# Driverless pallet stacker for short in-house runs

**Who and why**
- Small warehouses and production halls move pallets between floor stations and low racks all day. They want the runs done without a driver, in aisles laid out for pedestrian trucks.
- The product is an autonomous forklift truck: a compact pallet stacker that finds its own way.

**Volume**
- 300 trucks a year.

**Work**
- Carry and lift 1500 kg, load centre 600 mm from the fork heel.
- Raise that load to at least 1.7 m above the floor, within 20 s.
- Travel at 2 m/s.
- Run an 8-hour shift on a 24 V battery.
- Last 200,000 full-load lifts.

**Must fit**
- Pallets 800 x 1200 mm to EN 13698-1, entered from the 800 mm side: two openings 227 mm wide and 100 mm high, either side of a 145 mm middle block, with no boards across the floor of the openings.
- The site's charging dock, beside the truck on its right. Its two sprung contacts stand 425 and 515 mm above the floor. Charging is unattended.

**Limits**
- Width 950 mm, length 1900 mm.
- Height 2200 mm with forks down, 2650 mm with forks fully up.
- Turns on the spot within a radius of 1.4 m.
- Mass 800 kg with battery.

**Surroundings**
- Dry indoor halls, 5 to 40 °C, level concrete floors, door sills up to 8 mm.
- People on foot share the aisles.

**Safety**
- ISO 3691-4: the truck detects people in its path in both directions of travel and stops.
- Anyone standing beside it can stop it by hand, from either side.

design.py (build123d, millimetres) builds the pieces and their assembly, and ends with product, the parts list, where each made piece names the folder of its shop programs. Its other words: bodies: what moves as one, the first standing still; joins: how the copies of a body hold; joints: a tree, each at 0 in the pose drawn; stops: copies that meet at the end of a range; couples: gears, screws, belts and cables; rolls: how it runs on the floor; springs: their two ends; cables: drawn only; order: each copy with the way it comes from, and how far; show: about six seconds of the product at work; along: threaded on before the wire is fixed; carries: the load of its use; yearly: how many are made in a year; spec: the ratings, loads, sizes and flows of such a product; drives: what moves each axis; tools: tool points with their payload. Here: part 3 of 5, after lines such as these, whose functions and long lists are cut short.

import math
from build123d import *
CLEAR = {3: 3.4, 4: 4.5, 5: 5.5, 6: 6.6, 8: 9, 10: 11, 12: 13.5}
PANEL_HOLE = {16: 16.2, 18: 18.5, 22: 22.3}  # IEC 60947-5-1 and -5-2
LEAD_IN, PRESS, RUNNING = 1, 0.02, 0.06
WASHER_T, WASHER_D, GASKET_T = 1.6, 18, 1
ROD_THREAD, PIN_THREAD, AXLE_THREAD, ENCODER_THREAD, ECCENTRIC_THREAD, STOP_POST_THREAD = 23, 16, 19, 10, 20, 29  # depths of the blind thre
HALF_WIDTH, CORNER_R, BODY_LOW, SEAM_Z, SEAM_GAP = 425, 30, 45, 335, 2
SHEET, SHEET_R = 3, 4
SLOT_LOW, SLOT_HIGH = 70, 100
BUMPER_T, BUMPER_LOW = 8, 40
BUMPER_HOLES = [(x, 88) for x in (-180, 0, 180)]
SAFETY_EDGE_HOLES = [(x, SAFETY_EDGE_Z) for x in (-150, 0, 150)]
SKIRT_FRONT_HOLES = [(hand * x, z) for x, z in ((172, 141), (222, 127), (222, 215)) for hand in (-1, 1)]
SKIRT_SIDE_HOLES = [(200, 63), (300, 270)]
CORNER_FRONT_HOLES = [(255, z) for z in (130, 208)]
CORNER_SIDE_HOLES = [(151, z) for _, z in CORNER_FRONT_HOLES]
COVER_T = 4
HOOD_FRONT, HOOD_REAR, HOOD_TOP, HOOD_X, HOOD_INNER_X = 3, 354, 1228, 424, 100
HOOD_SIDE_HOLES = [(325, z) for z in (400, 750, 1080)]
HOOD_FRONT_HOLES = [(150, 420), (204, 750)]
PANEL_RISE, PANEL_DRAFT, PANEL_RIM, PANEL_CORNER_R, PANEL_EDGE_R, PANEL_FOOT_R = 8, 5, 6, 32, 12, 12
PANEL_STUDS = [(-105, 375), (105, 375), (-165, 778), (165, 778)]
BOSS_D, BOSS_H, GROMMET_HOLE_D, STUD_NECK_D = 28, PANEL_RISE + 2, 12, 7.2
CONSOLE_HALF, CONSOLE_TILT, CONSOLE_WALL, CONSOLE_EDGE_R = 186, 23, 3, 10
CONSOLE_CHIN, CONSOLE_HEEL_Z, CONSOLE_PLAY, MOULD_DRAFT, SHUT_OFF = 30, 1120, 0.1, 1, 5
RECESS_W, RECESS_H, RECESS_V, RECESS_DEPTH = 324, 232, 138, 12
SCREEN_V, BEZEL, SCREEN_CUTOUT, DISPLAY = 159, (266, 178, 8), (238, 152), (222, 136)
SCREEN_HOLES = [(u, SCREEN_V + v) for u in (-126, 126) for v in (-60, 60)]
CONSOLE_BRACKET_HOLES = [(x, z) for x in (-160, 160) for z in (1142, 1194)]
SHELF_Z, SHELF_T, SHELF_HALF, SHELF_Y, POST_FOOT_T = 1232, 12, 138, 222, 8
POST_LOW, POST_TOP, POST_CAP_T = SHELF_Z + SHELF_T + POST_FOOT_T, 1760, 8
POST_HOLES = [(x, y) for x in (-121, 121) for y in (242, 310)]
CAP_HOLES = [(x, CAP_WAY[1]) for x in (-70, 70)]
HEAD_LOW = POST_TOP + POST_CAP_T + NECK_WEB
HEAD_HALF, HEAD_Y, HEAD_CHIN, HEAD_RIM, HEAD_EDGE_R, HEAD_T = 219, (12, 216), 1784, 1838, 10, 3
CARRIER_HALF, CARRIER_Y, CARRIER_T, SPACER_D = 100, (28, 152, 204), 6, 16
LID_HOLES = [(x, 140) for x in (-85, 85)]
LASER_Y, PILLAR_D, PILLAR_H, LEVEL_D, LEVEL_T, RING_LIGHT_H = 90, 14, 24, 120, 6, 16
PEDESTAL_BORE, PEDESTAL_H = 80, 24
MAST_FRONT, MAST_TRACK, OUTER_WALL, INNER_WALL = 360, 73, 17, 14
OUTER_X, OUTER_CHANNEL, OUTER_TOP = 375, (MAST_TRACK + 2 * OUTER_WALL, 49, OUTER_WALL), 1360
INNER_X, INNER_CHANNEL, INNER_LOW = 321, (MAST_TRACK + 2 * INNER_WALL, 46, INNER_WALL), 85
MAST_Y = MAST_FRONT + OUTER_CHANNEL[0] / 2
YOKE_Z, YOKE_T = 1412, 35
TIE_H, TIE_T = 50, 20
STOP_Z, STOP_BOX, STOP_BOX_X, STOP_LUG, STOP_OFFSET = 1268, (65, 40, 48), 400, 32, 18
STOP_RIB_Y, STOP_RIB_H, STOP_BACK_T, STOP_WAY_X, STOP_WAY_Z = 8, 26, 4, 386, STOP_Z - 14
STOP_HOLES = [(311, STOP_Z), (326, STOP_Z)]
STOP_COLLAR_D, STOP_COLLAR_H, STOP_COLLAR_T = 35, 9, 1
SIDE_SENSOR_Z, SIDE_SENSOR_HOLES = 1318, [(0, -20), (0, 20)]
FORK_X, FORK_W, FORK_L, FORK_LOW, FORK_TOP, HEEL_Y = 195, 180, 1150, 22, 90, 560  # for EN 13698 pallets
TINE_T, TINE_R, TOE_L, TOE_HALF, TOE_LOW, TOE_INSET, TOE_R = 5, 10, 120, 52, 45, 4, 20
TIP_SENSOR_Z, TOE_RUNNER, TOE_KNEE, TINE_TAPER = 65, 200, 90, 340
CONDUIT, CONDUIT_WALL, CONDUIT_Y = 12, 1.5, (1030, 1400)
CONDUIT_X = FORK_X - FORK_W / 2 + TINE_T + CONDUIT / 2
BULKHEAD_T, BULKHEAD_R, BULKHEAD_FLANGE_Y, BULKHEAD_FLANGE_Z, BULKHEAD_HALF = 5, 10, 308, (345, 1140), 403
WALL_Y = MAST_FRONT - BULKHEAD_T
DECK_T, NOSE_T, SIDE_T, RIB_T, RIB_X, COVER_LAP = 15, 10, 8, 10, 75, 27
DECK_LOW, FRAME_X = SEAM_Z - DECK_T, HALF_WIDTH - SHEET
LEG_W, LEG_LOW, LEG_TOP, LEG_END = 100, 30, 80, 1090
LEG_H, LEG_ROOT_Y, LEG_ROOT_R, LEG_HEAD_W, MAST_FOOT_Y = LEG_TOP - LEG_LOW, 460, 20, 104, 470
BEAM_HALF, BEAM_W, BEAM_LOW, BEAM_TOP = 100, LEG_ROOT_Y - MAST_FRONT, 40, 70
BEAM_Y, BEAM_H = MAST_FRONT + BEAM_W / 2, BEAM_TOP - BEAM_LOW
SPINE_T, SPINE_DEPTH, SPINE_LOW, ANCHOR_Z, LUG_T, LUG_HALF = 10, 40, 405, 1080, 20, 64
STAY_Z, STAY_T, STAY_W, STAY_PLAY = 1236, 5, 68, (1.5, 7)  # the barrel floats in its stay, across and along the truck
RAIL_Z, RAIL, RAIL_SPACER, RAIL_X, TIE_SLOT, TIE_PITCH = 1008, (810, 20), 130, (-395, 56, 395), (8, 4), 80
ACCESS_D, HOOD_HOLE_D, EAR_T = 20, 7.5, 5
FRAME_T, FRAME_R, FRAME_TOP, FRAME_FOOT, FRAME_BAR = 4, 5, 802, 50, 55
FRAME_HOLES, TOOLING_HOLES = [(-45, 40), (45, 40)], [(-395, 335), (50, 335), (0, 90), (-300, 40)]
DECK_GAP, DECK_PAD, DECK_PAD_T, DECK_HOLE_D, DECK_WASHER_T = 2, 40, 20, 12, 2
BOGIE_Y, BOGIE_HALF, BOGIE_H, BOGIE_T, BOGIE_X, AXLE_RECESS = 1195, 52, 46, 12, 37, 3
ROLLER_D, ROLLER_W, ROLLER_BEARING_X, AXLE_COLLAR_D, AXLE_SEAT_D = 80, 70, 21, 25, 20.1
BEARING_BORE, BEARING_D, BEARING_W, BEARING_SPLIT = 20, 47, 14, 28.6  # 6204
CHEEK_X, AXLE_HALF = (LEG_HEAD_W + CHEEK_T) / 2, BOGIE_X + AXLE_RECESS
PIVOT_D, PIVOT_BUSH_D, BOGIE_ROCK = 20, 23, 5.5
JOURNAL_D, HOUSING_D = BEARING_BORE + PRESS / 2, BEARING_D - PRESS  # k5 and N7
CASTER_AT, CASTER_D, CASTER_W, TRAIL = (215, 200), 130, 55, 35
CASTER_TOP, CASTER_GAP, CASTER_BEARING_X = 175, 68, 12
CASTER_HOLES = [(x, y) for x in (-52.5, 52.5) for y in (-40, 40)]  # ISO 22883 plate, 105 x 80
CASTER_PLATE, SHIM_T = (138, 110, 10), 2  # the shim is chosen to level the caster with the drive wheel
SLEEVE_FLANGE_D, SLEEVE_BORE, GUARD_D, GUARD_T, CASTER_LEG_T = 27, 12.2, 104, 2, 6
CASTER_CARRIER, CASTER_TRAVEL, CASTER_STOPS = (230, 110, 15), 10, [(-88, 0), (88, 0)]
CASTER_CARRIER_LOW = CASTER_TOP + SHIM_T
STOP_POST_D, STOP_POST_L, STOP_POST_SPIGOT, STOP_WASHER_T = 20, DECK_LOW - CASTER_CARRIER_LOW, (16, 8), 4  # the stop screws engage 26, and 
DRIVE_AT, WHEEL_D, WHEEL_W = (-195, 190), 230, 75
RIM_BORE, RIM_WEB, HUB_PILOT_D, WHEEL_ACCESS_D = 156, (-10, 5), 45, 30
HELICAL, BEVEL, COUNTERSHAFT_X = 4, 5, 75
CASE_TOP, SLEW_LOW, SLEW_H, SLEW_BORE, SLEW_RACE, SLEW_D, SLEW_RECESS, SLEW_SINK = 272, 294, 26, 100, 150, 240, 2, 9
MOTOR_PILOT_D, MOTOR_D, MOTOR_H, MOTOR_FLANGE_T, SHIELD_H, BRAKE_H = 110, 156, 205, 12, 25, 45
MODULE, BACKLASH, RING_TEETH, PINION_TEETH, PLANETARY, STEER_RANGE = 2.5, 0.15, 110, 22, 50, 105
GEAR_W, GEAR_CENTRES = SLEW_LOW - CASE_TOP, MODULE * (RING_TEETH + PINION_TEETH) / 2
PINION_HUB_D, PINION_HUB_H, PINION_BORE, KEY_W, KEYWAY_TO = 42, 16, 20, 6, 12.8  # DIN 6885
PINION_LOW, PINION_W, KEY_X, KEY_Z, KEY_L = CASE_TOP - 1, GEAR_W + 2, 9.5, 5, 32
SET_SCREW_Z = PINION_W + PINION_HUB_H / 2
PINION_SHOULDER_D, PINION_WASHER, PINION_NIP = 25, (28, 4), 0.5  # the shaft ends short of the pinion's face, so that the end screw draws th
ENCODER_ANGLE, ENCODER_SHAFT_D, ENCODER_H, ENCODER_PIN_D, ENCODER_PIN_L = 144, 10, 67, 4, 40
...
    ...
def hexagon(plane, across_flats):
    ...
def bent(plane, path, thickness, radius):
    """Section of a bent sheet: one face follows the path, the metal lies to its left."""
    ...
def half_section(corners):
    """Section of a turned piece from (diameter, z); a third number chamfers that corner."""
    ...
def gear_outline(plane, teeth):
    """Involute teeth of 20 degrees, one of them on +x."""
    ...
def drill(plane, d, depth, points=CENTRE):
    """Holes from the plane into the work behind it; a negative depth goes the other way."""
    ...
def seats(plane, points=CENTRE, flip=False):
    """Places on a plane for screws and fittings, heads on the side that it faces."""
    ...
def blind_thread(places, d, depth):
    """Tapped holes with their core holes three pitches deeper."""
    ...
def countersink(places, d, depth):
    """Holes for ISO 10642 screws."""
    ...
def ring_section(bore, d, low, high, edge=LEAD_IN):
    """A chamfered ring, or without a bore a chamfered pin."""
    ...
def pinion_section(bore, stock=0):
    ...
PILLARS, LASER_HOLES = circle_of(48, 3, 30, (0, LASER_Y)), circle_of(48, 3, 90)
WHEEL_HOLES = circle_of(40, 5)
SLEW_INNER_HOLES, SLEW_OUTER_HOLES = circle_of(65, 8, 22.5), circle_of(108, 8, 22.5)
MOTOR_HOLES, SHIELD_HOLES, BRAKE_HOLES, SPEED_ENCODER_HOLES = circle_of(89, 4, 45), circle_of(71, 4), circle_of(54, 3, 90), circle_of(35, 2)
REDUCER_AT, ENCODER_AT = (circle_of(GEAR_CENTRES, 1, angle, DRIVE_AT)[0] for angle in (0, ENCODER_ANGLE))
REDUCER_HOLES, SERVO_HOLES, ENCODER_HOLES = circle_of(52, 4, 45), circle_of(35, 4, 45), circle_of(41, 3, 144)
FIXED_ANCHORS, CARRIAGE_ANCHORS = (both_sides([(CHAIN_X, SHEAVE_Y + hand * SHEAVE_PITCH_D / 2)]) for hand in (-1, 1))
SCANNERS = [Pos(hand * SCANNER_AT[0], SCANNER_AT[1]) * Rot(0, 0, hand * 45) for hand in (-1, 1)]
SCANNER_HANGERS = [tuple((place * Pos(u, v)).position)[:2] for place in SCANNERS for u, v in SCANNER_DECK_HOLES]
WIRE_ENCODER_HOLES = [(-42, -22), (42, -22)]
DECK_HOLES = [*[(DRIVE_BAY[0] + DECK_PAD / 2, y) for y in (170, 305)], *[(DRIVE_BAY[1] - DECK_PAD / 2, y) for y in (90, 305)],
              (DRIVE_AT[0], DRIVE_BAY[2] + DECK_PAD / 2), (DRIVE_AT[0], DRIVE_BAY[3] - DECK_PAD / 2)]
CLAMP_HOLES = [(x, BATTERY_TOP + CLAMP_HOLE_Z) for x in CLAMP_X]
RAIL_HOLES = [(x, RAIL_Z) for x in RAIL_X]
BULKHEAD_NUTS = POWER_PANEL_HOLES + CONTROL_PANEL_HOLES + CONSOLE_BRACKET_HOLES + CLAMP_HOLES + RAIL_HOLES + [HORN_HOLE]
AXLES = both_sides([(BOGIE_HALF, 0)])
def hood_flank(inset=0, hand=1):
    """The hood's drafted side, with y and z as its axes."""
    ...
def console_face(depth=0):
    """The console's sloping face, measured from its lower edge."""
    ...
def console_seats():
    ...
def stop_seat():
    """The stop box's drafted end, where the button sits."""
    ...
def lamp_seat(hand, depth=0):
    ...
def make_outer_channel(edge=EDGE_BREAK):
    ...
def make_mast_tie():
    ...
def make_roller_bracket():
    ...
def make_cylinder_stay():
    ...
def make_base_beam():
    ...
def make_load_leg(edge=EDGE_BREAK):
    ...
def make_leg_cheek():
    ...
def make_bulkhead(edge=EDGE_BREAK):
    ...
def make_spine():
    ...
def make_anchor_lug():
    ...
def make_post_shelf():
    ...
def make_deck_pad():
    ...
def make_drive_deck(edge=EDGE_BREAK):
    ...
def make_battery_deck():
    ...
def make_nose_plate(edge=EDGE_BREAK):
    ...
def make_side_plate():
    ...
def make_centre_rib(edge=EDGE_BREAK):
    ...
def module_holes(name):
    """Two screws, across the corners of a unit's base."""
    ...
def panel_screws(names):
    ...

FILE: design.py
def pinion(bore):
    with BuildPart() as gear:
        revolve(half_section(pinion_section(bore, 1)))
        extrude(gear_outline(level(), PINION_TEETH), PINION_W + PINION_HUB_H, mode=Mode.INTERSECT)
    return gear.part


def make_steering_pinion():
    with BuildPart() as gear:
        add(pinion(PINION_BORE))
        drill(side(PINION_HUB_D / 2), 6, PINION_HUB_D / 2, [(0, SET_SCREW_Z)])
        extrude(span(level(), 0, KEYWAY_TO, -KEY_W / 2, KEY_W / 2), PINION_W + PINION_HUB_H, mode=Mode.SUBTRACT)
    return gear.part


def make_encoder_pinion():
    with BuildPart() as gear:
        add(pinion(ENCODER_SHAFT_D))
        drill(side(PINION_HUB_D / 2), ENCODER_PIN_D, PINION_HUB_D, [(0, SET_SCREW_Z)])
    return gear.part


# ---------------------------------------------------------------- standard parts


def round_part(*corners):
    with BuildPart() as part:
        revolve(half_section(corners))
    return part.part


def make_ring(bore, d, height):
    return round_part((bore, 0), (d, 0), (d, height), (bore, height))


def make_screw(name):
    standard, d, length = SCREWS[name][:3]
    head, key = {3: (5.5, 2.5), 4: (7, 3), 5: (8.5, 4), 6: (10, 5), 8: (13, 6), 10: (16, 8), 12: (18, 10)}[d]
    dome = {5: 9.5, 6: 10.5, 8: 14}.get(d, head)
    shapes = {
        "ISO4762": ([(d, 0), (head, 0), (head, d, 0.09 * d), (0, d)], key),
        "ISO7380": ([(d, 0), (dome, 0), (dome, 0.08 * d), (0.9 * dome, 0.22 * d), (0.7 * dome, 0.42 * d), (0.45 * dome, 0.55 * d), (0, 0.55 * d)], key - 1),
        "ISO10642": ([(d, -0.62 * d), (2.24 * d, 0), (0, 0)], 0.6 * d),
        "ISO4026": ([(d, 0), (0, 0)], d / 2),
        "ISO4017": ([(d, 0), (0, 0)], 0),
    }
    corners, socket = shapes[standard]
    with BuildPart() as screw:
        revolve(half_section([(0, -length), (d, -length, 0.5), *corners]))
        if socket:
            extrude(hexagon(level(corners[-1][1]), socket), -0.4 * d, mode=Mode.SUBTRACT)
        else:
            extrude(hexagon(level(), head), 0.625 * d)
    return screw.part


def make_nut(d, across_flats, height, collar=0):
    with BuildPart() as nut:
        extrude(hexagon(level(), across_flats), height)
        extrude(discs(level(), 0.9 * across_flats), height + collar)
        Hole(d / 2)
    return nut.part


def make_key():
    with BuildPart() as key:
        extrude(pads(level(), KEY_W, KEY_W), KEY_L)
    return key.part


def make_standoff(d, across_flats, height, stud):
    with BuildPart() as standoff:
        extrude(hexagon(level(), across_flats), height)
        extrude(discs(level(), d), -stud)
        drill(level(height), d, 2 * d)
    return standoff.part


def make_cable_gland(d, across_flats, bore):
    with BuildPart() as gland:
        revolve(half_section([(0, -8), (d, -8), (d, 5.5), (across_flats, 5.5), (across_flats, 22, 2.5), (0, 22)]))
        extrude(hexagon(level(), across_flats), 3.5)
        Hole(bore / 2)
        drill(level(12), bore + 1.5, 20)
    return gland.part


def make_chain_anchor():
    with BuildPart() as anchor:
        extrude(discs(level(-42), 12), 62)
        extrude(pads(level(20), ANCHOR_W, 18, 2), ANCHOR_HEAD - 20)
        extrude(pads(level(ANCHOR_HEAD), LEAF_PAIR + 0.2, 18, 0, both_sides([(LEAF_PAIR, 0)])), 2 * (ANCHOR_PIN_Z - ANCHOR_HEAD), mode=Mode.SUBTRACT)
        drill(side(ANCHOR_W / 2), CHAIN_PIN_D, ANCHOR_W, [(0, ANCHOR_PIN_Z)])
    return anchor.part


def make_chain_end():
    """The last two links of a leaf chain, laced 4 x 4, with the clevis pin and its split pin."""
    def leaves(x, link):
        return pads(side(x), CHAIN_D, CHAIN_PITCH + CHAIN_D, CHAIN_D / 2 - 0.5, [(0, (link + 0.5) * CHAIN_PITCH)])

    with BuildPart() as end:
        extrude(discs(side(), CHAIN_PIN_D), ANCHOR_W / 2 + 3, both=True)
        extrude(discs(side(-ANCHOR_W / 2), 8), -3)
        extrude(discs(front(), 1.6, [(ANCHOR_W / 2 + 1, 0)]), 5, both=True)
        for hand in (-1, 1):
            extrude(leaves(hand * LEAF_PAIR / 2, 0), hand * LEAF_PAIR)
            extrude(leaves(hand * 1.5 * LEAF_PAIR, 1), hand * LEAF_PAIR / 2)
        extrude(leaves(0, 1), LEAF_PAIR / 2, both=True)
        extrude(discs(side(), CHAIN_PIN_D, [(0, CHAIN_PITCH), (0, 2 * CHAIN_PITCH)]), 2 * LEAF_PAIR + 1, both=True)
    return end.part


def make_cable_collar():
    return round_part((FORK_CABLE_D, -CABLE_COLLAR_H), (CABLE_COLLAR_D, -CABLE_COLLAR_H, 2), (CABLE_COLLAR_D, 0), (SPRING_PILOT[0], 0), (*SPRING_PILOT, LEAD_IN), (FORK_CABLE_D, SPRING_PILOT[1]))


def make_pivot_bush():
    return round_part((PIVOT_D, -11), (PIVOT_BUSH_D + 2 * PRESS, -11), (PIVOT_BUSH_D + 2 * PRESS, 0), (30, 0), (30, 0.75), (PIVOT_D, 0.75))


def make_ball_stud():
    return round_part((0, -8), (4, -8), (4, 0), (STUD_NECK_D, 0), (STUD_NECK_D, 7), (8, 8), (8, 11), (4, 14), (0, 14))


def make_stud_grommet():
    return round_part((STUD_NECK_D, 0), (18, 0), (18, 2), (GROMMET_HOLE_D, 2), (GROMMET_HOLE_D, 2 + FRAME_T), (14, 2 + FRAME_T), (13, 7), (STUD_NECK_D, 7))


def make_conduit_bush():
    inside = CONDUIT - 2 * CONDUIT_WALL + 0.2
    with BuildPart() as bush:
        extrude(pads(level(), CONDUIT - 1, CONDUIT - 1, 2), 2)
        extrude(pads(level(), inside, inside, CONDUIT_WALL + 0.1), -8)
        Hole(3)
    return bush.part


def make_cable_grommet(wall, tail=2):
    hole = PANEL_HOLE[16]
    return round_part((12, -wall - tail), (hole - 1, -wall - tail), (hole + 1.2, -wall), (hole, -wall), (hole, 0), (19.6, 0), (19.6, 2, 1), (12, 2))


def make_rod_seal():
    d, low, high = SEAL_GROOVE
    return round_part((d + 0.4, low + 0.3), (d, high), (ROD_D, high), (ROD_D - 1.2, low + 0.3), (ROD_D + 2, low + 0.3), (d - 4, low + 3), (d - 2, low + 0.3))


def make_o_ring(bore, cord):
    with BuildPart() as ring:
        Torus((bore + cord) / 2, cord / 2)
    return ring.part


def make_rod_guide_ring():
    with BuildPart() as ring:
        revolve(span(Plane.XZ, (ROD_D + RUNNING) / 2, GUIDE_GROOVE[0] / 2, 0, 9.5))
        extrude(span(level(), 0, ROD_D, -1, 1), 9.5, mode=Mode.SUBTRACT)
    return ring.part


def make_spherical_washer():
    """The crowned half of a ball seat; its flat back lies on top."""
    bore, d, radius = SEAT_BALL
    with BuildPart() as washer:
        with Locations((0, 0, SEAT_CENTRE)):
            Sphere(radius)
        extrude(discs(level(), d) - discs(level(), bore), SEAT_H, mode=Mode.INTERSECT)
    return washer.part


def make_conical_seat():
    bore, d, height = SEAT_CONE
    apex = SEAT_CENTRE - SEAT_BALL[2] / cos(30)
    return round_part((bore, 0), (d, 0), (d, height), (2 * (height - apex) / tan(30), height), (bore, apex + bore / 2 * tan(30)))


def make_yoke_screw():
    with BuildPart() as screw:
        revolve(half_section([(0, -18), (12, -18, 0.5), (12, 0), (SEAT_PIN_D, 0), (SEAT_PIN_D, KEEPER_L), (24, KEEPER_L), (24, KEEPER_L + 11, 1), (0, KEEPER_L + 11)]))
        extrude(hexagon(level(KEEPER_L + 11), 8), -6, mode=Mode.SUBTRACT)
    return screw.part


def make_rod_wiper():
    d, low, high = WIPER_GROOVE
    lip = [(WIPER_MOUTH_D - 0.4, high - 0.3), (ROD_D + 1.2, low + WIPER_H), (ROD_D - 0.9, low + WIPER_H), (ROD_D + 0.4, high - 0.3)]
    return round_part((ROD_D + 0.4, low), (d, low), (d, high - 0.3), *lip)


def make_bleed_valve():
    with BuildPart() as valve:
        revolve(half_section([(0, -7), (6, -7), (6, 11, 1), (0, 11)]))
        extrude(hexagon(level(1), 8), 4)
    return valve.part


def face_grooves(places):
    """The O-ring's groove in each flat end of a fitting."""
    for place in places:
        extrude(discs(Plane(place), FACE_GROOVE[1]) - discs(Plane(place), FACE_GROOVE[0]), -FACE_GROOVE_DEPTH, mode=Mode.SUBTRACT)


def make_hose_fitting():
    with BuildPart() as fitting:
        revolve(half_section([(0, -12), (PORT_D, -12), (PORT_D, 0), (FACE_THREAD, 0), (FACE_THREAD, FITTING_L, 0.8), (0, FITTING_L)]))
        extrude(hexagon(level(), 19), 12)
        Hole(3)
        face_grooves(seats(level(FITTING_L)))
    return fitting.part


def make_bulkhead_tee():
    with BuildPart() as tee:
        extrude(discs(level(), FACE_THREAD), -TEE_STEM)
        extrude(hexagon(level(), 27), 8)
        extrude(pads(level(), 20, 22, 2), TEE_RISE + 10)
        extrude(discs(side(), FACE_THREAD, [(0, TEE_RISE)]), TEE_ARM, both=True)
        drill(level(TEE_RISE), 6, TEE_RISE + TEE_STEM)
        drill(side(TEE_ARM), FACE_BORE, 2 * TEE_ARM, [(0, TEE_RISE)])
        face_grooves(flanks(TEE_ARM, [(0, TEE_RISE)]) + seats(level(-TEE_STEM), flip=True))
    return tee.part


def make_pipe_sleeve():
    socket, (body_d, length) = PIPE_D + BRAZE_GAP, BRAZE_BODY
    return round_part((FACE_BORE, 0), (BRAZE_FLANGE[0], 0), BRAZE_FLANGE, (body_d, BRAZE_FLANGE[1]), BRAZE_BODY, (socket, length, 0.3), (socket, BRAZE_FLOOR), (FACE_BORE, BRAZE_FLOOR))


def make_pipe_nut():
    """A union nut; its shoulder bears behind the sleeve's flange."""
    with BuildPart() as nut:
        extrude(hexagon(level(-PIPE_NUT_THREAD), 22), PIPE_NUT_L)
        Hole(BRAZE_BODY[0] / 2 + 0.15)
        drill(level(BRAZE_FLANGE[1]), FACE_THREAD, PIPE_NUT_L)
    return nut.part


def make_hose_elbow():
    """A swivel nut, an elbow and the ferrule that is crimped on the hose."""
    reach = MAST_FRONT - TEE_STEM - HOSE_Y
    with BuildPart() as elbow:
        extrude(hexagon(level(-PIPE_NUT_THREAD), 22), PIPE_NUT_L)
        extrude(discs(level(), HOSE_D), reach + HOSE_D / 2)
        extrude(discs(front(), HOSE_D - 1, [(0, reach)]), -HOSE_END_L)
        extrude(discs(front(HOSE_END_L), HOSE_END_D, [(0, reach)]), HOSE_END_L / 2)
        drill(level(), FACE_THREAD, PIPE_NUT_THREAD)
        drill(level(), 6, -reach)
        drill(front(-3), 6.4, HOSE_END_L + 3, [(0, reach)])
    return elbow.part


# ---------------------------------------------------------------- bought running gear and drives


def make_load_roller():
    half = [(ROLLER_D, ROLLER_W / 2, 2), (HOUSING_D, ROLLER_W / 2), (HOUSING_D, ROLLER_BEARING_X), (41, ROLLER_BEARING_X)]
    return round_part(*half, *[(c[0], -c[1], *c[2:]) for c in reversed(half)])


def make_roller_ring(d):
    return round_part(*ring_section(GUIDE_RACE + RUNNING, d, 0.5, GUIDE_W - 0.5))


def make_caster_wheel():
    face = CASTER_W / 2
    half = [(CASTER_D, face, 4), (98, face), (94, 10), (64, 10), (60, face), (HOUSING_D, face), (HOUSING_D, CASTER_BEARING_X), (41, CASTER_BEARING_X)]
    return round_part(*half, *[(c[0], -c[1], *c[2:]) for c in reversed(half)])


def make_caster_plate():
    with BuildPart() as plate:
        extrude(pads(level(), *CASTER_PLATE[:2], 12), -CASTER_PLATE[2])
        revolve(half_section([(0, -10), (90, -10), (90, -20), (30, -20), (30, -36), (44, -36), (44, -41), (0, -41)]))
        drill(level(), CLEAR[10], CASTER_PLATE[2], CASTER_HOLES)
    return plate.part


def make_caster_fork():
    axle = CASTER_D / 2 - CASTER_TOP
    with BuildPart() as fork:
        extrude(outline(side(), [(-42, -28), (TRAIL - 14, axle - 20, 16), (TRAIL + 22, axle - 20, 16), (44, -28)]), CASTER_GAP / 2 + CASTER_LEG_T, both=True)
        extrude(span(side(), -60, 80, axle - 30, -36), CASTER_GAP / 2, both=True, mode=Mode.SUBTRACT)
        extrude(discs(level(-28), 90), 8)
        Hole(15.03)
        drill(side(50), SLEEVE_BORE, 100, [(TRAIL, axle)])
    return fork.part


def make_drive_wheel():
    web = [(RIM_BORE, RIM_WEB[1]), (HUB_PILOT_D, RIM_WEB[1], LEAD_IN), (HUB_PILOT_D, RIM_WEB[0], LEAD_IN), (RIM_BORE, RIM_WEB[0])]
    with BuildPart() as wheel:
        revolve(half_section(ring_section(RIM_BORE, WHEEL_D, -WHEEL_W / 2, WHEEL_W / 2, 4) + web))
        drill(level(RIM_WEB[1]), CLEAR[12], RIM_WEB[1] - RIM_WEB[0], WHEEL_HOLES)
    return wheel.part


def make_gearbox_case():
    axle, shaft = [(0, WHEEL_D / 2)], [(COUNTERSHAFT_X, 0)]
    with BuildPart() as case:
        extrude(discs(side(42), 168, axle), 66)
        fillet(case.edges(), 6)
        extrude(discs(side(25), 80, axle), 17)
        extrude(pads(level(150), 58, 76, 16, shaft), 86)
        with BuildSketch(level(234)):
            with Locations((COUNTERSHAFT_X / 2, 0)):
                SlotCenterToCenter(COUNTERSHAFT_X, 136)
        extrude(amount=30)
        extrude(discs(level(234), 152), CASE_TOP - 234)
        extrude(discs(level(CASE_TOP), SLEW_BORE - RUNNING), GEAR_W + 6)
        drill(side(92), 146, 44, axle)
        drill(side(101), 40.06, 76, axle)
        drill(level(255), 124, 17.1, shaft)
        drill(level(260), 25.06, 70, shaft)
        drill(level(192), 32, 32, shaft)
        drill(level(237.9), 30.06, -70)
        drill(level(CASE_TOP), 8, 15, SLEW_INNER_HOLES)
    return case.part


def make_gearbox_output():
    """Wheel flange, shaft and crown wheel, the teeth as their pitch cone."""
    with BuildPart() as shaft:
        revolve(half_section([(0, -8), (HUB_PILOT_D - RUNNING, -8, 1), (HUB_PILOT_D - RUNNING, RIM_WEB[1]), (104, RIM_WEB[1]), (104, 23), (60, 23), (60, 24.9), (40, 24.9), (40, 48.1),
                              (140, 48.1), (140, 60.7), (100, 64.7), (96, 58), (40, 58), (40, 100), (0, 100)]))
        drill(level(23), 12, 18, WHEEL_HOLES)
    return shaft.part


def make_gearbox_countershaft():
    return round_part((0, 165), (20, 165), (28, 185), (25, 185), (25, 238), (119.6, 238), (119.6, 254), (25, 254), (25, 259.9), (0, 259.9))


def shaft_flat(z):
    """The flat on the traction motor's shaft that drives pinion and brake disc."""
    return span(level(z), 8, 11, -7, 7)


def make_gearbox_input():
    with BuildPart() as gear:
        extrude(discs(level(238), 30), 58)
        extrude(discs(level(296), BEARING_BORE) - shaft_flat(296), -26, mode=Mode.SUBTRACT)
        chamfer(gear.faces().sort_by(Axis.Z)[-1].inner_wires()[0].edges(), LEAD_IN)
    return gear.part


def race(d):
    """The four-point raceway between the slewing bearing's rings, upward."""
    return [(d, 8), (d + 10, 14), (d, 20)]


def make_slewing_inner_ring():
    with BuildPart() as ring:
        revolve(half_section([(SLEW_BORE, 0), (SLEW_RACE, 0), *race(SLEW_RACE), (SLEW_RACE, SLEW_H), (SLEW_BORE, SLEW_H)]))
        drill(level(SLEW_H), CLEAR[8], SLEW_H, SLEW_INNER_HOLES)
        drill(level(SLEW_H), 14, SLEW_SINK, SLEW_INNER_HOLES)
    return ring.part


def make_slewing_outer_ring():
    bore, top = SLEW_RACE + 0.1, SLEW_H + SLEW_RECESS
    with BuildPart() as ring:
        revolve(half_section([(bore, SLEW_RECESS), *race(bore), (bore, top), (SLEW_D - 0.1, top, 0.5), (SLEW_D - 0.1, SLEW_RECESS)]))
        drill(level(top), 8, 18, SLEW_OUTER_HOLES)
    return ring.part


def make_traction_stator():
    with BuildPart() as stator:
        revolve(half_section([(34, -8), (MOTOR_PILOT_D - RUNNING, -8, 1), (MOTOR_PILOT_D - RUNNING, 0), (198, 0), (198, MOTOR_FLANGE_T), (MOTOR_D, MOTOR_FLANGE_T), (MOTOR_D, MOTOR_H),
                              (128, MOTOR_H), (128, 180), (85, 180), (85, 40), (128, 40), (128, BEARING_W), (HOUSING_D, BEARING_W), (HOUSING_D, 0), (34, 0)]))
        extrude(span(level(140), -40, 40, -106, -68, 4), 50)
        extrude(discs(level(190), 10, MOTOR_STUDS), TERMINAL_H)
        drill(level(MOTOR_FLANGE_T), CLEAR[8], MOTOR_FLANGE_T, MOTOR_HOLES)
        drill(level(MOTOR_H), 6, 14, SHIELD_HOLES)
    return stator.part


def encoder_flat(z):
    return span(level(z), 5, 7, -5, 5)


def make_traction_rotor():
    with BuildPart() as rotor:
        revolve(half_section([(0, -65), (BEARING_BORE, -65, 1), (BEARING_BORE, BEARING_W), (26, BEARING_W), (26, 40), (84, 40), (84, 180), (26, 180), (26, MOTOR_H),
                              (BEARING_BORE, MOTOR_H), (BEARING_BORE, 258, 1), (12, 258), (12, 305, 1), (0, 305)]))
        extrude(shaft_flat(-65), 30, mode=Mode.SUBTRACT)
        extrude(shaft_flat(230), 30, mode=Mode.SUBTRACT)
        extrude(encoder_flat(MOTOR_H + SHIELD_H + BRAKE_H), 30, mode=Mode.SUBTRACT)
    return rotor.part


def make_motor_end_shield():
    with BuildPart() as shield:
        revolve(half_section([(HOUSING_D, 0), (118, 0), (118, -4), (127.94, -4), (127.94, 0), (MOTOR_D, 0), (MOTOR_D, SHIELD_H), (34, SHIELD_H), (34, BEARING_W), (HOUSING_D, BEARING_W)]))
        drill(level(SHIELD_H), CLEAR[6], SHIELD_H, SHIELD_HOLES)
        drill(level(SHIELD_H), 6, 14, BRAKE_HOLES)
    return shield.part


def make_brake_body():
    with BuildPart() as brake:
        revolve(half_section([(36, 0), (126, 0), (126, BRAKE_H, 2), (36, BRAKE_H), (36, 16.2), (94, 16.2), (94, 5.8), (36, 5.8)]))
        drill(level(BRAKE_H), CLEAR[6], BRAKE_H, BRAKE_HOLES)
        drill(level(BRAKE_H), 5, 10, SPEED_ENCODER_HOLES)
    return brake.part


def make_brake_disc():
    with BuildPart() as disc:
        extrude(discs(level(6), 92), 10)
        extrude(discs(level(6), BEARING_BORE) - shaft_flat(6), 10, mode=Mode.SUBTRACT)
    return disc.part


def make_speed_encoder():
    with BuildPart() as encoder:
        extrude(discs(level(), 58), 38)
        extrude(pads(level(), 84, 16, 5), EAR_T)
        extrude(discs(level(38), 14), TERMINAL_H)
        drill(level(), 20.06, -32.1)
        drill(level(EAR_T), CLEAR[5], EAR_T, SPEED_ENCODER_HOLES)
    return encoder.part


def make_speed_encoder_hub():
    with BuildPart() as hub:
        extrude(discs(level(), 20), 32)
        extrude(discs(level(), 12) - encoder_flat(0), 32, mode=Mode.SUBTRACT)
    return hub.part


def make_steering_reducer():
    with BuildPart() as case:
        extrude(pads(level(), 90, 90, 8), MOTOR_FLANGE_T)
        extrude(discs(level(), 80), REDUCER_H)
        extrude(discs(level(), REDUCER_PILOT_D - RUNNING), -8)
        revolve(half_section([(0, -8), (PINION_SHOULDER_D + RUNNING, -8), (PINION_SHOULDER_D + RUNNING, 39.9), (66, 39.9), (66, 80.1), (24.06, 80.1),
                              (24.06, REDUCER_H - 6.9), (16, REDUCER_H - 6.9), (16, REDUCER_H), (0, REDUCER_H)]), mode=Mode.SUBTRACT)
        drill(level(REDUCER_H), 50, 4)
        drill(level(REDUCER_H), 5, 10, SERVO_HOLES)
        drill(level(MOTOR_FLANGE_T), CLEAR[6], MOTOR_FLANGE_T, REDUCER_HOLES)
    return case.part


def make_steering_output():
    face = PINION_LOW - SEAM_Z
    end, shoulder = face + PINION_NIP, face + PINION_W + PINION_HUB_H
    with BuildPart() as shaft:
        revolve(half_section([(0, end), (PINION_BORE, end, 1), (PINION_BORE, shoulder), (PINION_SHOULDER_D, shoulder), (PINION_SHOULDER_D, 40), (62, 40), (62, 80), (12.2, 80), (12.2, 55), (0, 55)]))
        extrude(pads(level(face + KEY_Z), KEY_W, KEY_W, 0, [(KEY_X, 0)]), KEY_L, mode=Mode.SUBTRACT)
        blind_thread(seats(level(end), flip=True), 6, PIN_THREAD)  # DIN 332 D
    return shaft.part


def make_pinion_washer():
    with BuildPart() as washer:
        extrude(discs(level(), PINION_WASHER[0]), PINION_WASHER[1])
        countersink(seats(level(PINION_WASHER[1])), 6, PINION_WASHER[1])
    return washer.part


def servo_flat(z):
    return span(level(z), 5.5, 8, -6, 6)


def make_steering_input():
    with BuildPart() as sun:
        revolve(half_section([(0, -59), (12, -59), (12, -34.8), (24, -34.8), (24, -7), (0, -7)]))
        extrude(discs(level(-7), 14) - servo_flat(-7), -23, mode=Mode.SUBTRACT)
    return sun.part


def make_steering_stator():
    with BuildPart() as stator:
        extrude(pads(level(), 62, 62, 6), EAR_T)
        extrude(discs(level(-3), 50 - RUNNING), 3)
        extrude(discs(level(), 60), SERVO_H)
        drill(level(EAR_T), CLEAR[5], EAR_T, SERVO_HOLES)
        extrude(discs(level(SERVO_H), 20), TERMINAL_H)
        revolve(half_section([(0, -3), (14.06, -3), (14.06, 19.9), (33, 19.9), (33, 90.1), (14.06, 90.1), (14.06, 111), (0, 111)]), mode=Mode.SUBTRACT)
    return stator.part


def make_steering_rotor():
    with BuildPart() as rotor:
        revolve(half_section([(0, -29), (14, -29, 0.5), (14, 20), (32, 20), (32, 90), (14, 90), (14, 110), (0, 110)]))
        extrude(servo_flat(-29), 25, mode=Mode.SUBTRACT)
    return rotor.part


def make_steering_encoder():
    with BuildPart() as encoder:
        revolve(half_section([(10.06, -8), (REDUCER_PILOT_D - RUNNING, -8), (REDUCER_PILOT_D - RUNNING, 0), (94, 0), (94, MOTOR_FLANGE_T), (58, MOTOR_FLANGE_T), (58, 55, 2), (14, 55),
                              (14, ENCODER_H), (0, ENCODER_H), (0, 30.1), (40, 30.1), (40, 24.9), (10.06, 24.9)]))
        drill(level(MOTOR_FLANGE_T), CLEAR[6], MOTOR_FLANGE_T, ENCODER_HOLES)
    return encoder.part


def make_steering_encoder_shaft():
    end = PINION_LOW - SEAM_Z + 10
    with BuildPart() as shaft:
        revolve(half_section([(0, end), (ENCODER_SHAFT_D, end, 0.5), (ENCODER_SHAFT_D, 25), (36, 25), (36, 30), (0, 30)]))
        drill(side(ENCODER_SHAFT_D / 2), ENCODER_PIN_D, ENCODER_SHAFT_D, [(0, PINION_LOW + SET_SCREW_Z - SEAM_Z)])
    return shaft.part


# ---------------------------------------------------------------- bought hydraulics, electrics and sensors


def make_power_pack():
    """Valve block with the motor on top, gear pump and suction pipe below, lowering and holding valves in front, and the hose's elbow at the side."""
    with BuildPart() as pack:
        extrude(span(level(-30), -60, 60, -135, 0, 6), 60)
        extrude(discs(level(30), 114, [PACK_AXIS]), 180)
        extrude(discs(level(210), 60, [PACK_AXIS]), 10)
        for d, drop in ((114, 15), (56, 70), (20, 205)):
            extrude(discs(level(-30), d, [PACK_AXIS]), -drop)
        extrude(discs(side(-45), 10, PUMP_STUDS), -25)
        extrude(span(front(-135), -14, 22, -18, 18, 5), 45)
        extrude(span(front(-135), -52, -20, -18, 18, 5), 45)
        extrude(pads(side(60), HOSE_END_D + 1, HOSE_END_D + 1, 4, [(HOSE_Y - WALL_Y, 0)]), HOSE_X - PACK_AT[0] - 50)
        extrude(discs(level(), HOSE_END_D, [(HOSE_X - PACK_AT[0], HOSE_Y - WALL_Y)]), -HOSE_END_L)
        drill(front(), 10, -18, PACK_HOLES)
    return pack.part


def make_oil_tank():
    with BuildPart() as tank:
        extrude(span(level(-45), -65, 65, -150, -8, 12), -205)
        extrude(discs(level(-30), 120, [PACK_AXIS]), -15)
        extrude(discs(front(-148), 24, [(40, -85)]), 30)
        extrude(discs(level(-99), 30, [(40, -178)]), 60)
        extrude(span(level(-48), -62, 62, -147, -11, 9), -199, mode=Mode.SUBTRACT)
        drill(level(-30), 114 - 2 * PRESS, 20, [PACK_AXIS])
    return tank.part


def bow_handle(length):
    with BuildPart() as handle:
        extrude(bent(front(), [(length / 2, 0), (length / 2, 40), (-length / 2, 40), (-length / 2, 0)], 8, 6), 7, both=True)
    return handle.part


def make_battery():
    width, depth, height = BATTERY
    with BuildPart() as battery:
        extrude(span(level(), -width / 2, width / 2, 0, depth, 6), height)
        extrude(span(level(height), BATTERY_RIM - width / 2, width / 2 - BATTERY_RIM, BATTERY_RIM, depth - BATTERY_RIM, 4), -22, mode=Mode.SUBTRACT)
        extrude(discs(front(), 18, CHARGE_GLANDS + [BATTERY_DATA_AT]), TERMINAL_H)
        add(bow_handle(120).moved(seats(front(), [BATTERY_GRIP_AT])[0]))
        for x in (BATTERY_RIM / 2 - width / 2, width / 2 - BATTERY_RIM / 2):  # lifting eyes
            eye = pads(side(x), BATTERY_EYE_H, 2 * BATTERY_EYE_H, 15, [(depth / 2, height)]) - discs(side(x), 22, [(depth / 2, height + BATTERY_EYE_H / 2)])
            extrude(eye, 3, both=True)
        drill(front(), 6, 12, shifted(PLUG_HOLES, PLUG_AT))
    return battery.part


def make_battery_socket():
    with BuildPart() as case:
        extrude(pads(level(), SOCKET_L, PLUG_W, 6), PLUG_T)
        extrude(pads(side(-SOCKET_L / 2), *PLUG_NOSE[1:], 4, [(0, PLUG_T / 2)]), PLUG_NOSE[0], mode=Mode.SUBTRACT)
        drill(level(PLUG_T), CLEAR[6], PLUG_T, PLUG_HOLES)
    return case.part


def make_battery_plug():
    """It is pulled out to the left by its handle, through the window behind the centre panel."""
    middle = -(SOCKET_L + PLUG_L) / 2
    with BuildPart() as plug:
        extrude(pads(level(1), PLUG_L, PLUG_W, 6, [(middle, 0)]), PLUG_T - 1)
        extrude(pads(side(-SOCKET_L / 2), *(size + 2 * PRESS for size in PLUG_NOSE[1:]), 4, [(0, PLUG_T / 2)]), PLUG_NOSE[0] - 1)
        add(bow_handle(PLUG_W).moved(Pos(middle, 0, PLUG_T) * Rot(0, 0, 90)))
    return plug.part


def make_cable_lug():
    thickness = CONTACT_STACK[2]
    with BuildPart() as lug:
        extrude(span(level(), -CABLE_LUG_L / 2, 9, -9, 9, 6), thickness)
        extrude(discs(side(-CABLE_LUG_L), CABLE_LUG_D, [(0, CABLE_LUG_D / 2 + 0.5)]), CABLE_LUG_L - 14)
        drill(level(thickness), 8.4, thickness)
    return lug.part


def make_module(name, fins=0):
    """A unit on an electrical panel: base with two screw ears, case, power studs and keyed sockets."""
    width, height, depth = MODULES[name][1]
    with BuildPart() as unit:
        extrude(pads(level(), width, height, 5), EAR_T)
        extrude(pads(level(), width, height - 2 * MODULE_EAR, 5), depth)
        if name in STUDS:
            extrude(discs(level(depth), 12, STUDS[name]), TERMINAL_H)
        if name in SOCKETS:
            extrude(pads(level(depth), 8, 16, 1, SOCKETS[name]), TERMINAL_H)
        if fins:
            extrude(pads(level(depth), 5, 22, 0, [((k - (fins - 1) / 2) * 12, v) for k in range(fins) for v in (-30, 30)]), -10, mode=Mode.SUBTRACT)
        drill(level(EAR_T), CLEAR[5], EAR_T, module_holes(name))
    return unit.part


def make_horn():
    with BuildPart() as horn:
        extrude(span(level(), -10, 10, -HORN_DROP, 10, 4), SHEET)
        extrude(discs(level(), 76, [(0, -HORN_DROP)]), HORN_H, taper=12)
        Hole(CLEAR[6] / 2)
    return horn.part


def make_wire_encoder():
    with BuildPart() as encoder:
        extrude(span(level(), -50, 50, -50, 8, 4), EAR_T)
        extrude(span(level(), -32, 32, -50, 8, 4), WIRE_ENCODER_H)
        drill(level(EAR_T), CLEAR[5], EAR_T, WIRE_ENCODER_HOLES)
    return encoder.part


def make_safety_scanner():
    r = SCANNER_BACK
    with BuildPart() as scanner:
        extrude(outline(level(SLOT_HIGH + 2), both_sides([(r, -r, r - 1), (r, r, 5)])), 50)
        extrude(discs(level(SLOT_HIGH + 2), 14), SCANNER_PLUG_Z - SLOT_HIGH - 2)
        drill(front(r), 5, -9, SCANNER_HOLES)
    return scanner.part


def make_side_sensor():
    with BuildPart() as sensor:
        extrude(pads(level(), 44, 56, 6), 22)
        extrude(discs(level(22), 24), 2)
        drill(level(22), CLEAR[5], 22, SIDE_SENSOR_HOLES)
        drill(level(22), 10, 22 - EAR_T, SIDE_SENSOR_HOLES)
    return sensor.part


def make_touchscreen():
    with BuildPart() as screen:
        extrude(pads(level(), *BEZEL[:2], 8), BEZEL[2])
        extrude(pads(level(), SCREEN_CUTOUT[0] - 2, SCREEN_CUTOUT[1] - 2, 3), -SCREEN_DEPTH)
        extrude(pads(level(BEZEL[2]), *DISPLAY), -2, mode=Mode.SUBTRACT)
        drill(level(), 4, -6, shifted(SCREEN_HOLES, (0, -SCREEN_V)))
    return screen.part


def make_screen_glass():
    with BuildPart() as glass:
        extrude(pads(level(BEZEL[2] - 2), *DISPLAY), 1.5)
    return glass.part


def panel_device(d, *head):
    """A switch, lamp or sensor with a threaded neck for a panel nut."""
    return round_part((0, -DEVICE_L), (d - 2, -DEVICE_L), (d - 2, -DEVICE_THREAD), (d, -DEVICE_THREAD), (d, 0), *head)


def make_rotary_switch(grip):
    with BuildPart() as switch:
        add(panel_device(22, (29, 0), (29, 7, 1.5), (0, 7)))
        extrude(pads(level(7), grip, 22, 1), 14)
    return switch.part


def make_stop_collar():
    return round_part((PANEL_HOLE[22], 0), (STOP_COLLAR_D, 0), (STOP_COLLAR_D, STOP_COLLAR_H, 1), (30, STOP_COLLAR_H), (30, STOP_COLLAR_T), (PANEL_HOLE[22], STOP_COLLAR_T))


def make_ring_light():
    with BuildPart() as light:
        revolve(half_section(ring_section(ACCESS_D, LEVEL_D - 2, 0, RING_LIGHT_H)))
        drill(level(), CLEAR[5], -RING_LIGHT_H, LASER_HOLES)
    return light.part


def make_navigation_laser():
    with BuildPart() as laser:
        revolve(half_section([(0, 0), (112, 0), (112, 10), (100, 24), (72, 38), (0, 38)]))
        drill(level(), CLEAR[5], -LASER_SEAT, LASER_HOLES)
        drill(level(LASER_SEAT), 10, -40, LASER_HOLES)
    return laser.part


# ---------------------------------------------------------------- places

HANDS = (-1, 1)


def facing(hand):
    """Turns a right-hand piece half round the upright for the left side."""
    return Rot(0, 0, 90 - 90 * hand)


def rolled(hand):
    """Turns a right-hand piece over for the left side."""
    return Rot(0, 90 - 90 * hand, 0)


def flanks(x, points=CENTRE, middle=0):
    """Seats that face outward on both sides of a middle plane, the left ones first."""
    return seats(side(middle - x), points, flip=True) + seats(side(middle + x), points)


def raised(places, height, flip=False):
    return [place * Pos(0, 0, height) * Rot(180 * flip, 0, 0) for place in places]


def on_deck(height, points=CENTRE, at=DRIVE_AT):
    return seats(level(SEAM_Z + height), shifted(points, at))


def on_panel(name):
    return seats(front(PANEL_Y), [MODULES[name][0]])[0]


PANEL_Y, LID_TOP, BATTERY_Y, TIE_Y = WALL_Y - PANEL_T, HEAD_RIM + SHEET, WALL_Y - BATTERY[1], MAST_FRONT - TIE_T

BRAKE_Z, LEVEL_TOP, LOWER_TIE_Y = MOTOR_H + SHIELD_H, LID_TOP + PEDESTAL_H + PILLAR_H + LEVEL_T, MAST_Y + INNER_CHANNEL[0] / 2 + LOWER_TIE_T
DRIVE, WHEEL = Pos(*DRIVE_AT), seats(side(DRIVE_AT[0]), [(DRIVE_AT[1], WHEEL_D / 2)])[0]
CASTER_AXLE, SHEAVE_AXLE = [(CASTER_AT[1] + TRAIL, CASTER_D / 2)], [(SHEAVE_Y, SHEAVE_Z)]
CASTER_BEARINGS = flanks(CASTER_BEARING_X, CASTER_AXLE, CASTER_AT[0])
BOGIE_PIVOT = [(BOGIE_Y, ROLLER_D / 2)]
BOGIE_PLATES = [place for hand in HANDS for place in flanks(BOGIE_X, BOGIE_PIVOT, hand * FORK_X)]
ROLLERS = [place for hand in HANDS for place in seats(side(hand * FORK_X), shifted(AXLES, BOGIE_PIVOT[0]))]
ROLLER_BEARINGS = [place * Rot(turn, 0, 0) * Pos(0, 0, ROLLER_BEARING_X) for place in ROLLERS for turn in (180, 0)]
BEARINGS = ROLLER_BEARINGS + CASTER_BEARINGS + on_deck(0) + on_deck(MOTOR_H)
STUBS = flanks(INNER_X, [(MAST_Y, FOOT_ROLLER_Z)]) + flanks(CROSS_HALF + BAR_T, [(MAST_Y, z) for z in CARRIAGE_ROLLER_Z]) + flanks(INNER_X, [COUNTER_ROLLER])
ECCENTRICS = [place * facing(-hand) for place, hand in zip(raised(flanks(TOP_BRACKET_X, [TOP_ROLLER]), 0, flip=True), HANDS)]
ECCENTRIC_CLAMPS = flanks(TOP_BRACKET_X + BAR_T, shifted(ECCENTRIC_AT, TOP_ROLLER))
MAST_ROLLERS, COUNTER_ROLLERS = raised(STUBS[:6] + ECCENTRICS, STUB_COLLAR[1]), raised(STUBS[6:], STUB_COLLAR[1])
PADS = raised(STUBS, STUB_L + PAD_PROUD)
BALL_SEATS = seats(level(LEG_TOP), CYLINDERS) + seats(level(YOKE_Z), CYLINDERS, flip=True)
STOP_POSTS = seats(level(CASTER_CARRIER_LOW), shifted(CASTER_STOPS, CASTER_AT))
SHEAVES = [seats(side(hand * CHAIN_X - SHEAVE_W / 2), SHEAVE_AXLE)[0] for hand in HANDS]
PIN_ENDS = seats(side(SHEAVE_PIN_X[0]), SHEAVE_AXLE, flip=True) + seats(side(SHEAVE_PIN_X[1]), SHEAVE_AXLE)
ANCHORS = seats(level(ANCHOR_Z + LUG_T), FIXED_ANCHORS) + seats(level(CARRIAGE_LUG_Z + LUG_T), CARRIAGE_ANCHORS)
PORTS = raised(flanks(CYLINDERS[1][0] - PORT_FACE, [(CYLINDERS[1][1], PORT_Z)]), 0, flip=True)
TEE = seats(front(MAST_FRONT), [TEE_AT], flip=True)
PIPES = [Plane((hand * PIPE_START[0], *PIPE_START[1:]), (hand, 0, 0), Vector(hand, 0, 0).cross(Vector(PIPE_END) - Vector(PIPE_START))).location for hand in HANDS]
PIPE_ENDS, HOSE_END = flanks(TEE_ARM, [PIPE_START[1:]]) + raised(PORTS, FITTING_L), raised(TEE, -TEE_STEM, flip=True)
CABLE_SPRING_LOW = ANCHOR_Z - SPRING_SEAT_T - CABLE_SPRING["fitted_length"]
CHARGER = seats(side(CHARGE_X), [CHARGE_AT])[0]
CONTACT_PLACES = [CHARGER * Pos(u, v) for u, v in CONTACTS]
CONTACT_LAYERS = [raised(CONTACT_PLACES, -sum(CONTACT_STACK[:k]), flip=True) for k in range(4)]
BLOCK_SEATS = [CHARGER * Pos(u, v, CHARGE_SCREW_SEAT) for u, v in CHARGE_HOLES]
PLUG = seats(front(BATTERY_Y), shifted([PLUG_AT], (BATTERY_X, SEAM_Z)))[0]
FASCIA = console_face(RECESS_DEPTH)
STOP_BOXES = [seats(front(TIE_Y - STOP_BACK_T), [(hand * STOP_BOX_X, STOP_Z)])[0] * facing(hand) for hand in HANDS]
STOP_BUTTONS = [box * stop_seat().location for box in STOP_BOXES]
LAMPS = [lamp_seat(hand).location for hand in HANDS]
TIP_SENSORS = seats(front(HEEL_Y + FORK_L - TOE_INSET), [(hand * FORK_X, TIP_SENSOR_Z) for hand in HANDS], flip=True)
CONDUITS = [(hand * CONDUIT_X, TIP_SENSOR_Z) for hand in HANDS]
LOAD_SENSOR = seats(front(HEEL_Y), [(0, LOAD_SENSOR_Z)], flip=True)
HOOD_SEATS = seats(front(HOOD_FRONT), both_sides(HOOD_FRONT_HOLES)) + [place for hand in HANDS for place in seats(hood_flank(0, hand), HOOD_SIDE_HOLES, hand < 0)]
CLINCH_NUTS = {  # each on the face away from its screw's head
    "Bulkhead-1": seats(front(MAST_FRONT), BULKHEAD_NUTS, flip=True) + raised(HOOD_SEATS[4:], -COVER_T - BULKHEAD_T, flip=True),
    "Cover frame-1": raised(HOOD_SEATS[:4], -COVER_T - FRAME_T, flip=True),
    "Console bracket-1": raised(console_seats(), -CONSOLE_WALL - CONSOLE_PLAY - FRAME_T, flip=True),
    **{f"Scanner bracket-{n}": [scanner * place for place in seats(level(DECK_LOW - FRAME_T), SCANNER_DECK_HOLES, flip=True)] for n, scanner in enumerate(SCANNERS, 1)},
}
CLINCHED = [(sheet, place) for sheet, places in CLINCH_NUTS.items() for place in places]
STOP_SEATS, STOP_WAYS = seats(front(TIE_Y - STOP_BACK_T - CONSOLE_WALL), both_sides(STOP_HOLES)), seats(front(TIE_Y), both_sides([(-STOP_WAY_X, STOP_WAY_Z)]), flip=True)
BOSSES = seats(front(HOOD_FRONT - PANEL_RISE), PANEL_STUDS, flip=True)
STANDOFFS = seats(front(PANEL_Y), shifted(BOARD_HOLES, BOARD_AT))
LASER = Pos(0, LASER_Y, LEVEL_TOP + RING_LIGHT_H)
# Each pinion stands with a gap toward a tooth of the ring gear.
STEERING_SHAFT, ENCODER_SHAFT = (Pos(*at) * Rot(0, 0, angle + 180 / PINION_TEETH) for at, angle in ((REDUCER_AT, 0), (ENCODER_AT, ENCODER_ANGLE)))
ENCODER_PIN = ENCODER_SHAFT * Pos(-ENCODER_PIN_L / 2, 0, PINION_LOW + SET_SCREW_Z) * Rot(0, 90, 0)
PINION_FACE = seats(level(PINION_LOW), [REDUCER_AT], flip=True)

SCREWS = {  # standard, thread, length, places; those in tapped steel and aluminium go in with medium threadlocker
    "Axle screw": ("ISO10642", 10, 25, [plate * Pos(u, v, BOGIE_T) for plate in BOGIE_PLATES for u, v in AXLES]),
    "Caster screw": ("ISO4762", 10, 25, seats(level(CASTER_TOP - CASTER_PLATE[2]), shifted(CASTER_HOLES, CASTER_AT), flip=True)),
    "Caster bolt": ("ISO4017", 12, 100, flanks(CASTER_GAP / 2 + CASTER_LEG_T, CASTER_AXLE, CASTER_AT[0])[1:]),
    "Caster stop screw": ("ISO4017", 10, 30, raised(STOP_POSTS, -STOP_WASHER_T, flip=True)),
    "Wheel bolt": ("ISO4762", 12, 30, [WHEEL * place for place in seats(level(RIM_WEB[0]), WHEEL_HOLES, flip=True)]),
    "Ring gear screw": ("ISO4762", 8, 50, seats(level(SLEW_LOW + SLEW_H - SLEW_SINK), shifted(SLEW_INNER_HOLES, DRIVE_AT))),
    "Deck screw": ("ISO4762", 10, 35, seats(level(SEAM_Z + DECK_WASHER_T), DECK_HOLES)),
    "Slewing ring screw": ("ISO4762", 8, 25, on_deck(0, SLEW_OUTER_HOLES)),
    "Motor screw": ("ISO4762", 8, 20, on_deck(MOTOR_FLANGE_T, MOTOR_HOLES)),
    "End shield screw": ("ISO4762", 6, 35, on_deck(BRAKE_Z, SHIELD_HOLES)),
    "Brake screw": ("ISO4762", 6, 55, on_deck(BRAKE_Z + BRAKE_H, BRAKE_HOLES)),
    "Speed encoder screw": ("ISO4762", 5, 10, on_deck(BRAKE_Z + BRAKE_H + EAR_T, SPEED_ENCODER_HOLES)),
    "Steering screw": ("ISO4762", 6, 20, on_deck(MOTOR_FLANGE_T, REDUCER_HOLES, REDUCER_AT) + on_deck(MOTOR_FLANGE_T, ENCODER_HOLES, ENCODER_AT)),
    "Servo screw": ("ISO4762", 5, 12, on_deck(REDUCER_H + EAR_T, SERVO_HOLES, REDUCER_AT)),
    "Pinion set screw": ("ISO4026", 6, 8, [STEERING_SHAFT * Pos(KEY_X + KEY_W / 2 + 8, 0, PINION_LOW + SET_SCREW_Z) * Rot(0, 90, 0)]),
    "Pinion end screw": ("ISO10642", 6, 16, raised(PINION_FACE, PINION_WASHER[1])),
    "Piston screw": ("ISO4762", 12, 30, seats(level(PISTON_LOW + CAP_BORE_H), CYLINDERS, flip=True)),
    "Lower tie screw": ("ISO4762", 8, 20, seats(front(LOWER_TIE_Y), shifted(both_sides(LOWER_TIE_HOLES), (0, INNER_LOW)), flip=True)),
    "Sheave screw": ("ISO4762", 8, 16, raised(PIN_ENDS, END_WASHER_T)),
    "Pad screw": ("ISO4026", 10, 25, raised(PADS, -PAD_L - 25, flip=True)),
    "Top roller screw": ("ISO4762", 8, 16, raised(ECCENTRICS, STUB_L + END_WASHER_T)),
    "Eccentric screw": ("ISO4762", 12, 25, raised(ECCENTRIC_CLAMPS, ECCENTRIC_WASHER_T)),
    "Wire encoder screw": ("ISO4762", 5, 10, seats(level(BEAM_TOP + EAR_T), shifted(WIRE_ENCODER_HOLES, WIRE_AT))),
    "Power pack screw": ("ISO4762", 10, 20, seats(front(MAST_FRONT), shifted(PACK_HOLES, PACK_AT), flip=True)),
    "Bulkhead screw": ("ISO7380", 6, 16, seats(front(WALL_Y - SHEET), CLAMP_HOLES + [HORN_HOLE]) + seats(front(WALL_Y - FRAME_T), CONSOLE_BRACKET_HOLES)),
    "Rail screw": ("ISO7380", 6, 12, seats(front(WALL_Y - RAIL_SPACER - SHEET), RAIL_HOLES)),
    "Battery stop screw": ("ISO4762", 8, 20, on_deck(NOSE_T, BATTERY_STOP_HOLES, (BATTERY_X, BATTERY_Y))),
    "Plug screw": ("ISO4762", 6, 50, [PLUG * Pos(u, v, PLUG_T) for u, v in PLUG_HOLES]),
    "Contact screw": ("ISO10642", 8, 50, raised(CONTACT_PLACES, CHARGE_BLOCK[2] - CONTACT_SINK + CONTACT[2])),
    "Contact block screw": ("ISO4762", 6, 20, raised(BLOCK_SEATS, WASHER_T)),
    "Scanner screw": ("ISO4762", 5, 10, [scanner * place for scanner in SCANNERS for place in seats(front(SCANNER_BACK + FRAME_T), SCANNER_HOLES, flip=True)]),
    "Scanner bracket screw": ("ISO10642", 6, 25, seats(level(SEAM_Z), SCANNER_HANGERS)),
    "Panel screw": ("ISO7380", 6, 16, seats(front(PANEL_Y), POWER_PANEL_HOLES + CONTROL_PANEL_HOLES)),
    "Unit screw": ("ISO4762", 5, 10, seats(front(PANEL_Y - EAR_T), panel_screws(MODULES))),
    "Board screw": ("ISO4762", 3, 6, raised(STANDOFFS, STANDOFF_H + BOARD[2])),
    "Post screw": ("ISO4762", 10, 20, seats(level(POST_LOW), POST_HOLES)),
    "Head screw": ("ISO4762", 8, 20, seats(level(HEAD_LOW + HEAD_T + CARRIER_T), CAP_HOLES)),
    "Lid screw": ("ISO7380", 6, 10, seats(level(LID_TOP), LID_HOLES)),
    "Pillar screw": ("ISO10642", 6, 65, seats(level(LEVEL_TOP), PILLARS)),
    "Laser screw": ("ISO4762", 5, 25, [LASER * Pos(u, v, LASER_SEAT) for u, v in LASER_HOLES]),
    "Stop box screw": ("ISO4762", 5, 16, raised(STOP_SEATS, 1)),
    "Side sensor screw": ("ISO4762", 5, 16, flanks(OUTER_X + EAR_T, shifted(SIDE_SENSOR_HOLES, (MAST_Y, SIDE_SENSOR_Z)))),
    "Screen screw": ("ISO4762", 4, 8, seats(FASCIA.offset(-CONSOLE_WALL), SCREEN_HOLES, flip=True)),
    "Console screw": ("ISO7380", 6, 16, raised(console_seats(), WASHER_T)),
    "Bumper screw": ("ISO10642", 6, 16, seats(front(SHEET - BUMPER_T), BUMPER_HOLES)),
    "Safety edge screw": ("ISO10642", 5, 16, seats(front(SHEET), SAFETY_EDGE_HOLES, flip=True)),
    "Skirt screw": ("ISO7380", 6, 10, seats(front(), SKIRT_FRONT_HOLES + both_sides(CORNER_FRONT_HOLES)) + flanks(HALF_WIDTH, SKIRT_SIDE_HOLES + CORNER_SIDE_HOLES)),
    "Cover frame screw": ("ISO7380", 6, 12, seats(level(SEAM_Z + FRAME_T), FRAME_HOLES)),
    "Hood screw": ("ISO7380", 6, 16, raised(HOOD_SEATS, WASHER_T)),
}


def at(places, piece):
    return [place * piece for place in places]


def screws(name):
    return at(SCREWS[name][3], make_screw(name))


if __name__ == "__main__":
    assembly = Compound(children=[
        Pos(0, BEAM_Y, BEAM_LOW) * make_base_beam(),  # Base beam-1
        *at([Pos(0, 0, LEG_LOW + LEG_H / 2) * rolled(hand) for hand in HANDS], make_load_leg()),  # Load leg
        *at([Pos(hand * FORK_X + k * CHEEK_X, *BOGIE_PIVOT[0]) for hand in HANDS for k in HANDS], make_leg_cheek()),  # Leg cheek
        *at([Pos(hand * OUTER_X, MAST_Y, LEG_TOP) * facing(hand) for hand in HANDS], make_outer_channel()),  # Outer channel
        *at([Pos(hand * (TOP_BRACKET_X + BAR_T / 2)) for hand in HANDS], make_roller_bracket()),  # Roller bracket
        Location() * make_bulkhead(),  # Bulkhead-1
        Pos(0, MAST_FRONT + SPINE_DEPTH / 2, SPINE_LOW) * make_spine(),  # Spine-1
        Pos(0, 0, ANCHOR_Z) * make_anchor_lug(),  # Anchor lug-1
        Pos(0, MAST_FRONT, SHELF_Z) * make_mast_tie(),  # Mast tie-1
        *at(seats(level(STAY_Z), CYLINDERS), make_cylinder_stay()),  # Cylinder stay
        Pos(0, 0, SHELF_Z) * make_post_shelf(),  # Post shelf-1
        *at([Pos(hand * (FRAME_X - SIDE_T / 2)) for hand in HANDS], make_side_plate()),  # Side plate
        Pos(RIB_X) * make_centre_rib(),  # Centre rib-1
        Pos(0, 0, DECK_LOW) * make_drive_deck(),  # Drive deck-1
        *at(seats(level(DECK_LOW), DECK_HOLES), make_deck_pad()),  # Deck pad
        *at(seats(level(SEAM_Z), DECK_HOLES), make_ring(10.5, 20, DECK_WASHER_T)),  # Deck washer
        Pos(0, 0, DECK_LOW) * make_battery_deck(),  # Battery deck-1
        Pos(0, SHEET) * make_nose_plate(),  # Nose plate-1
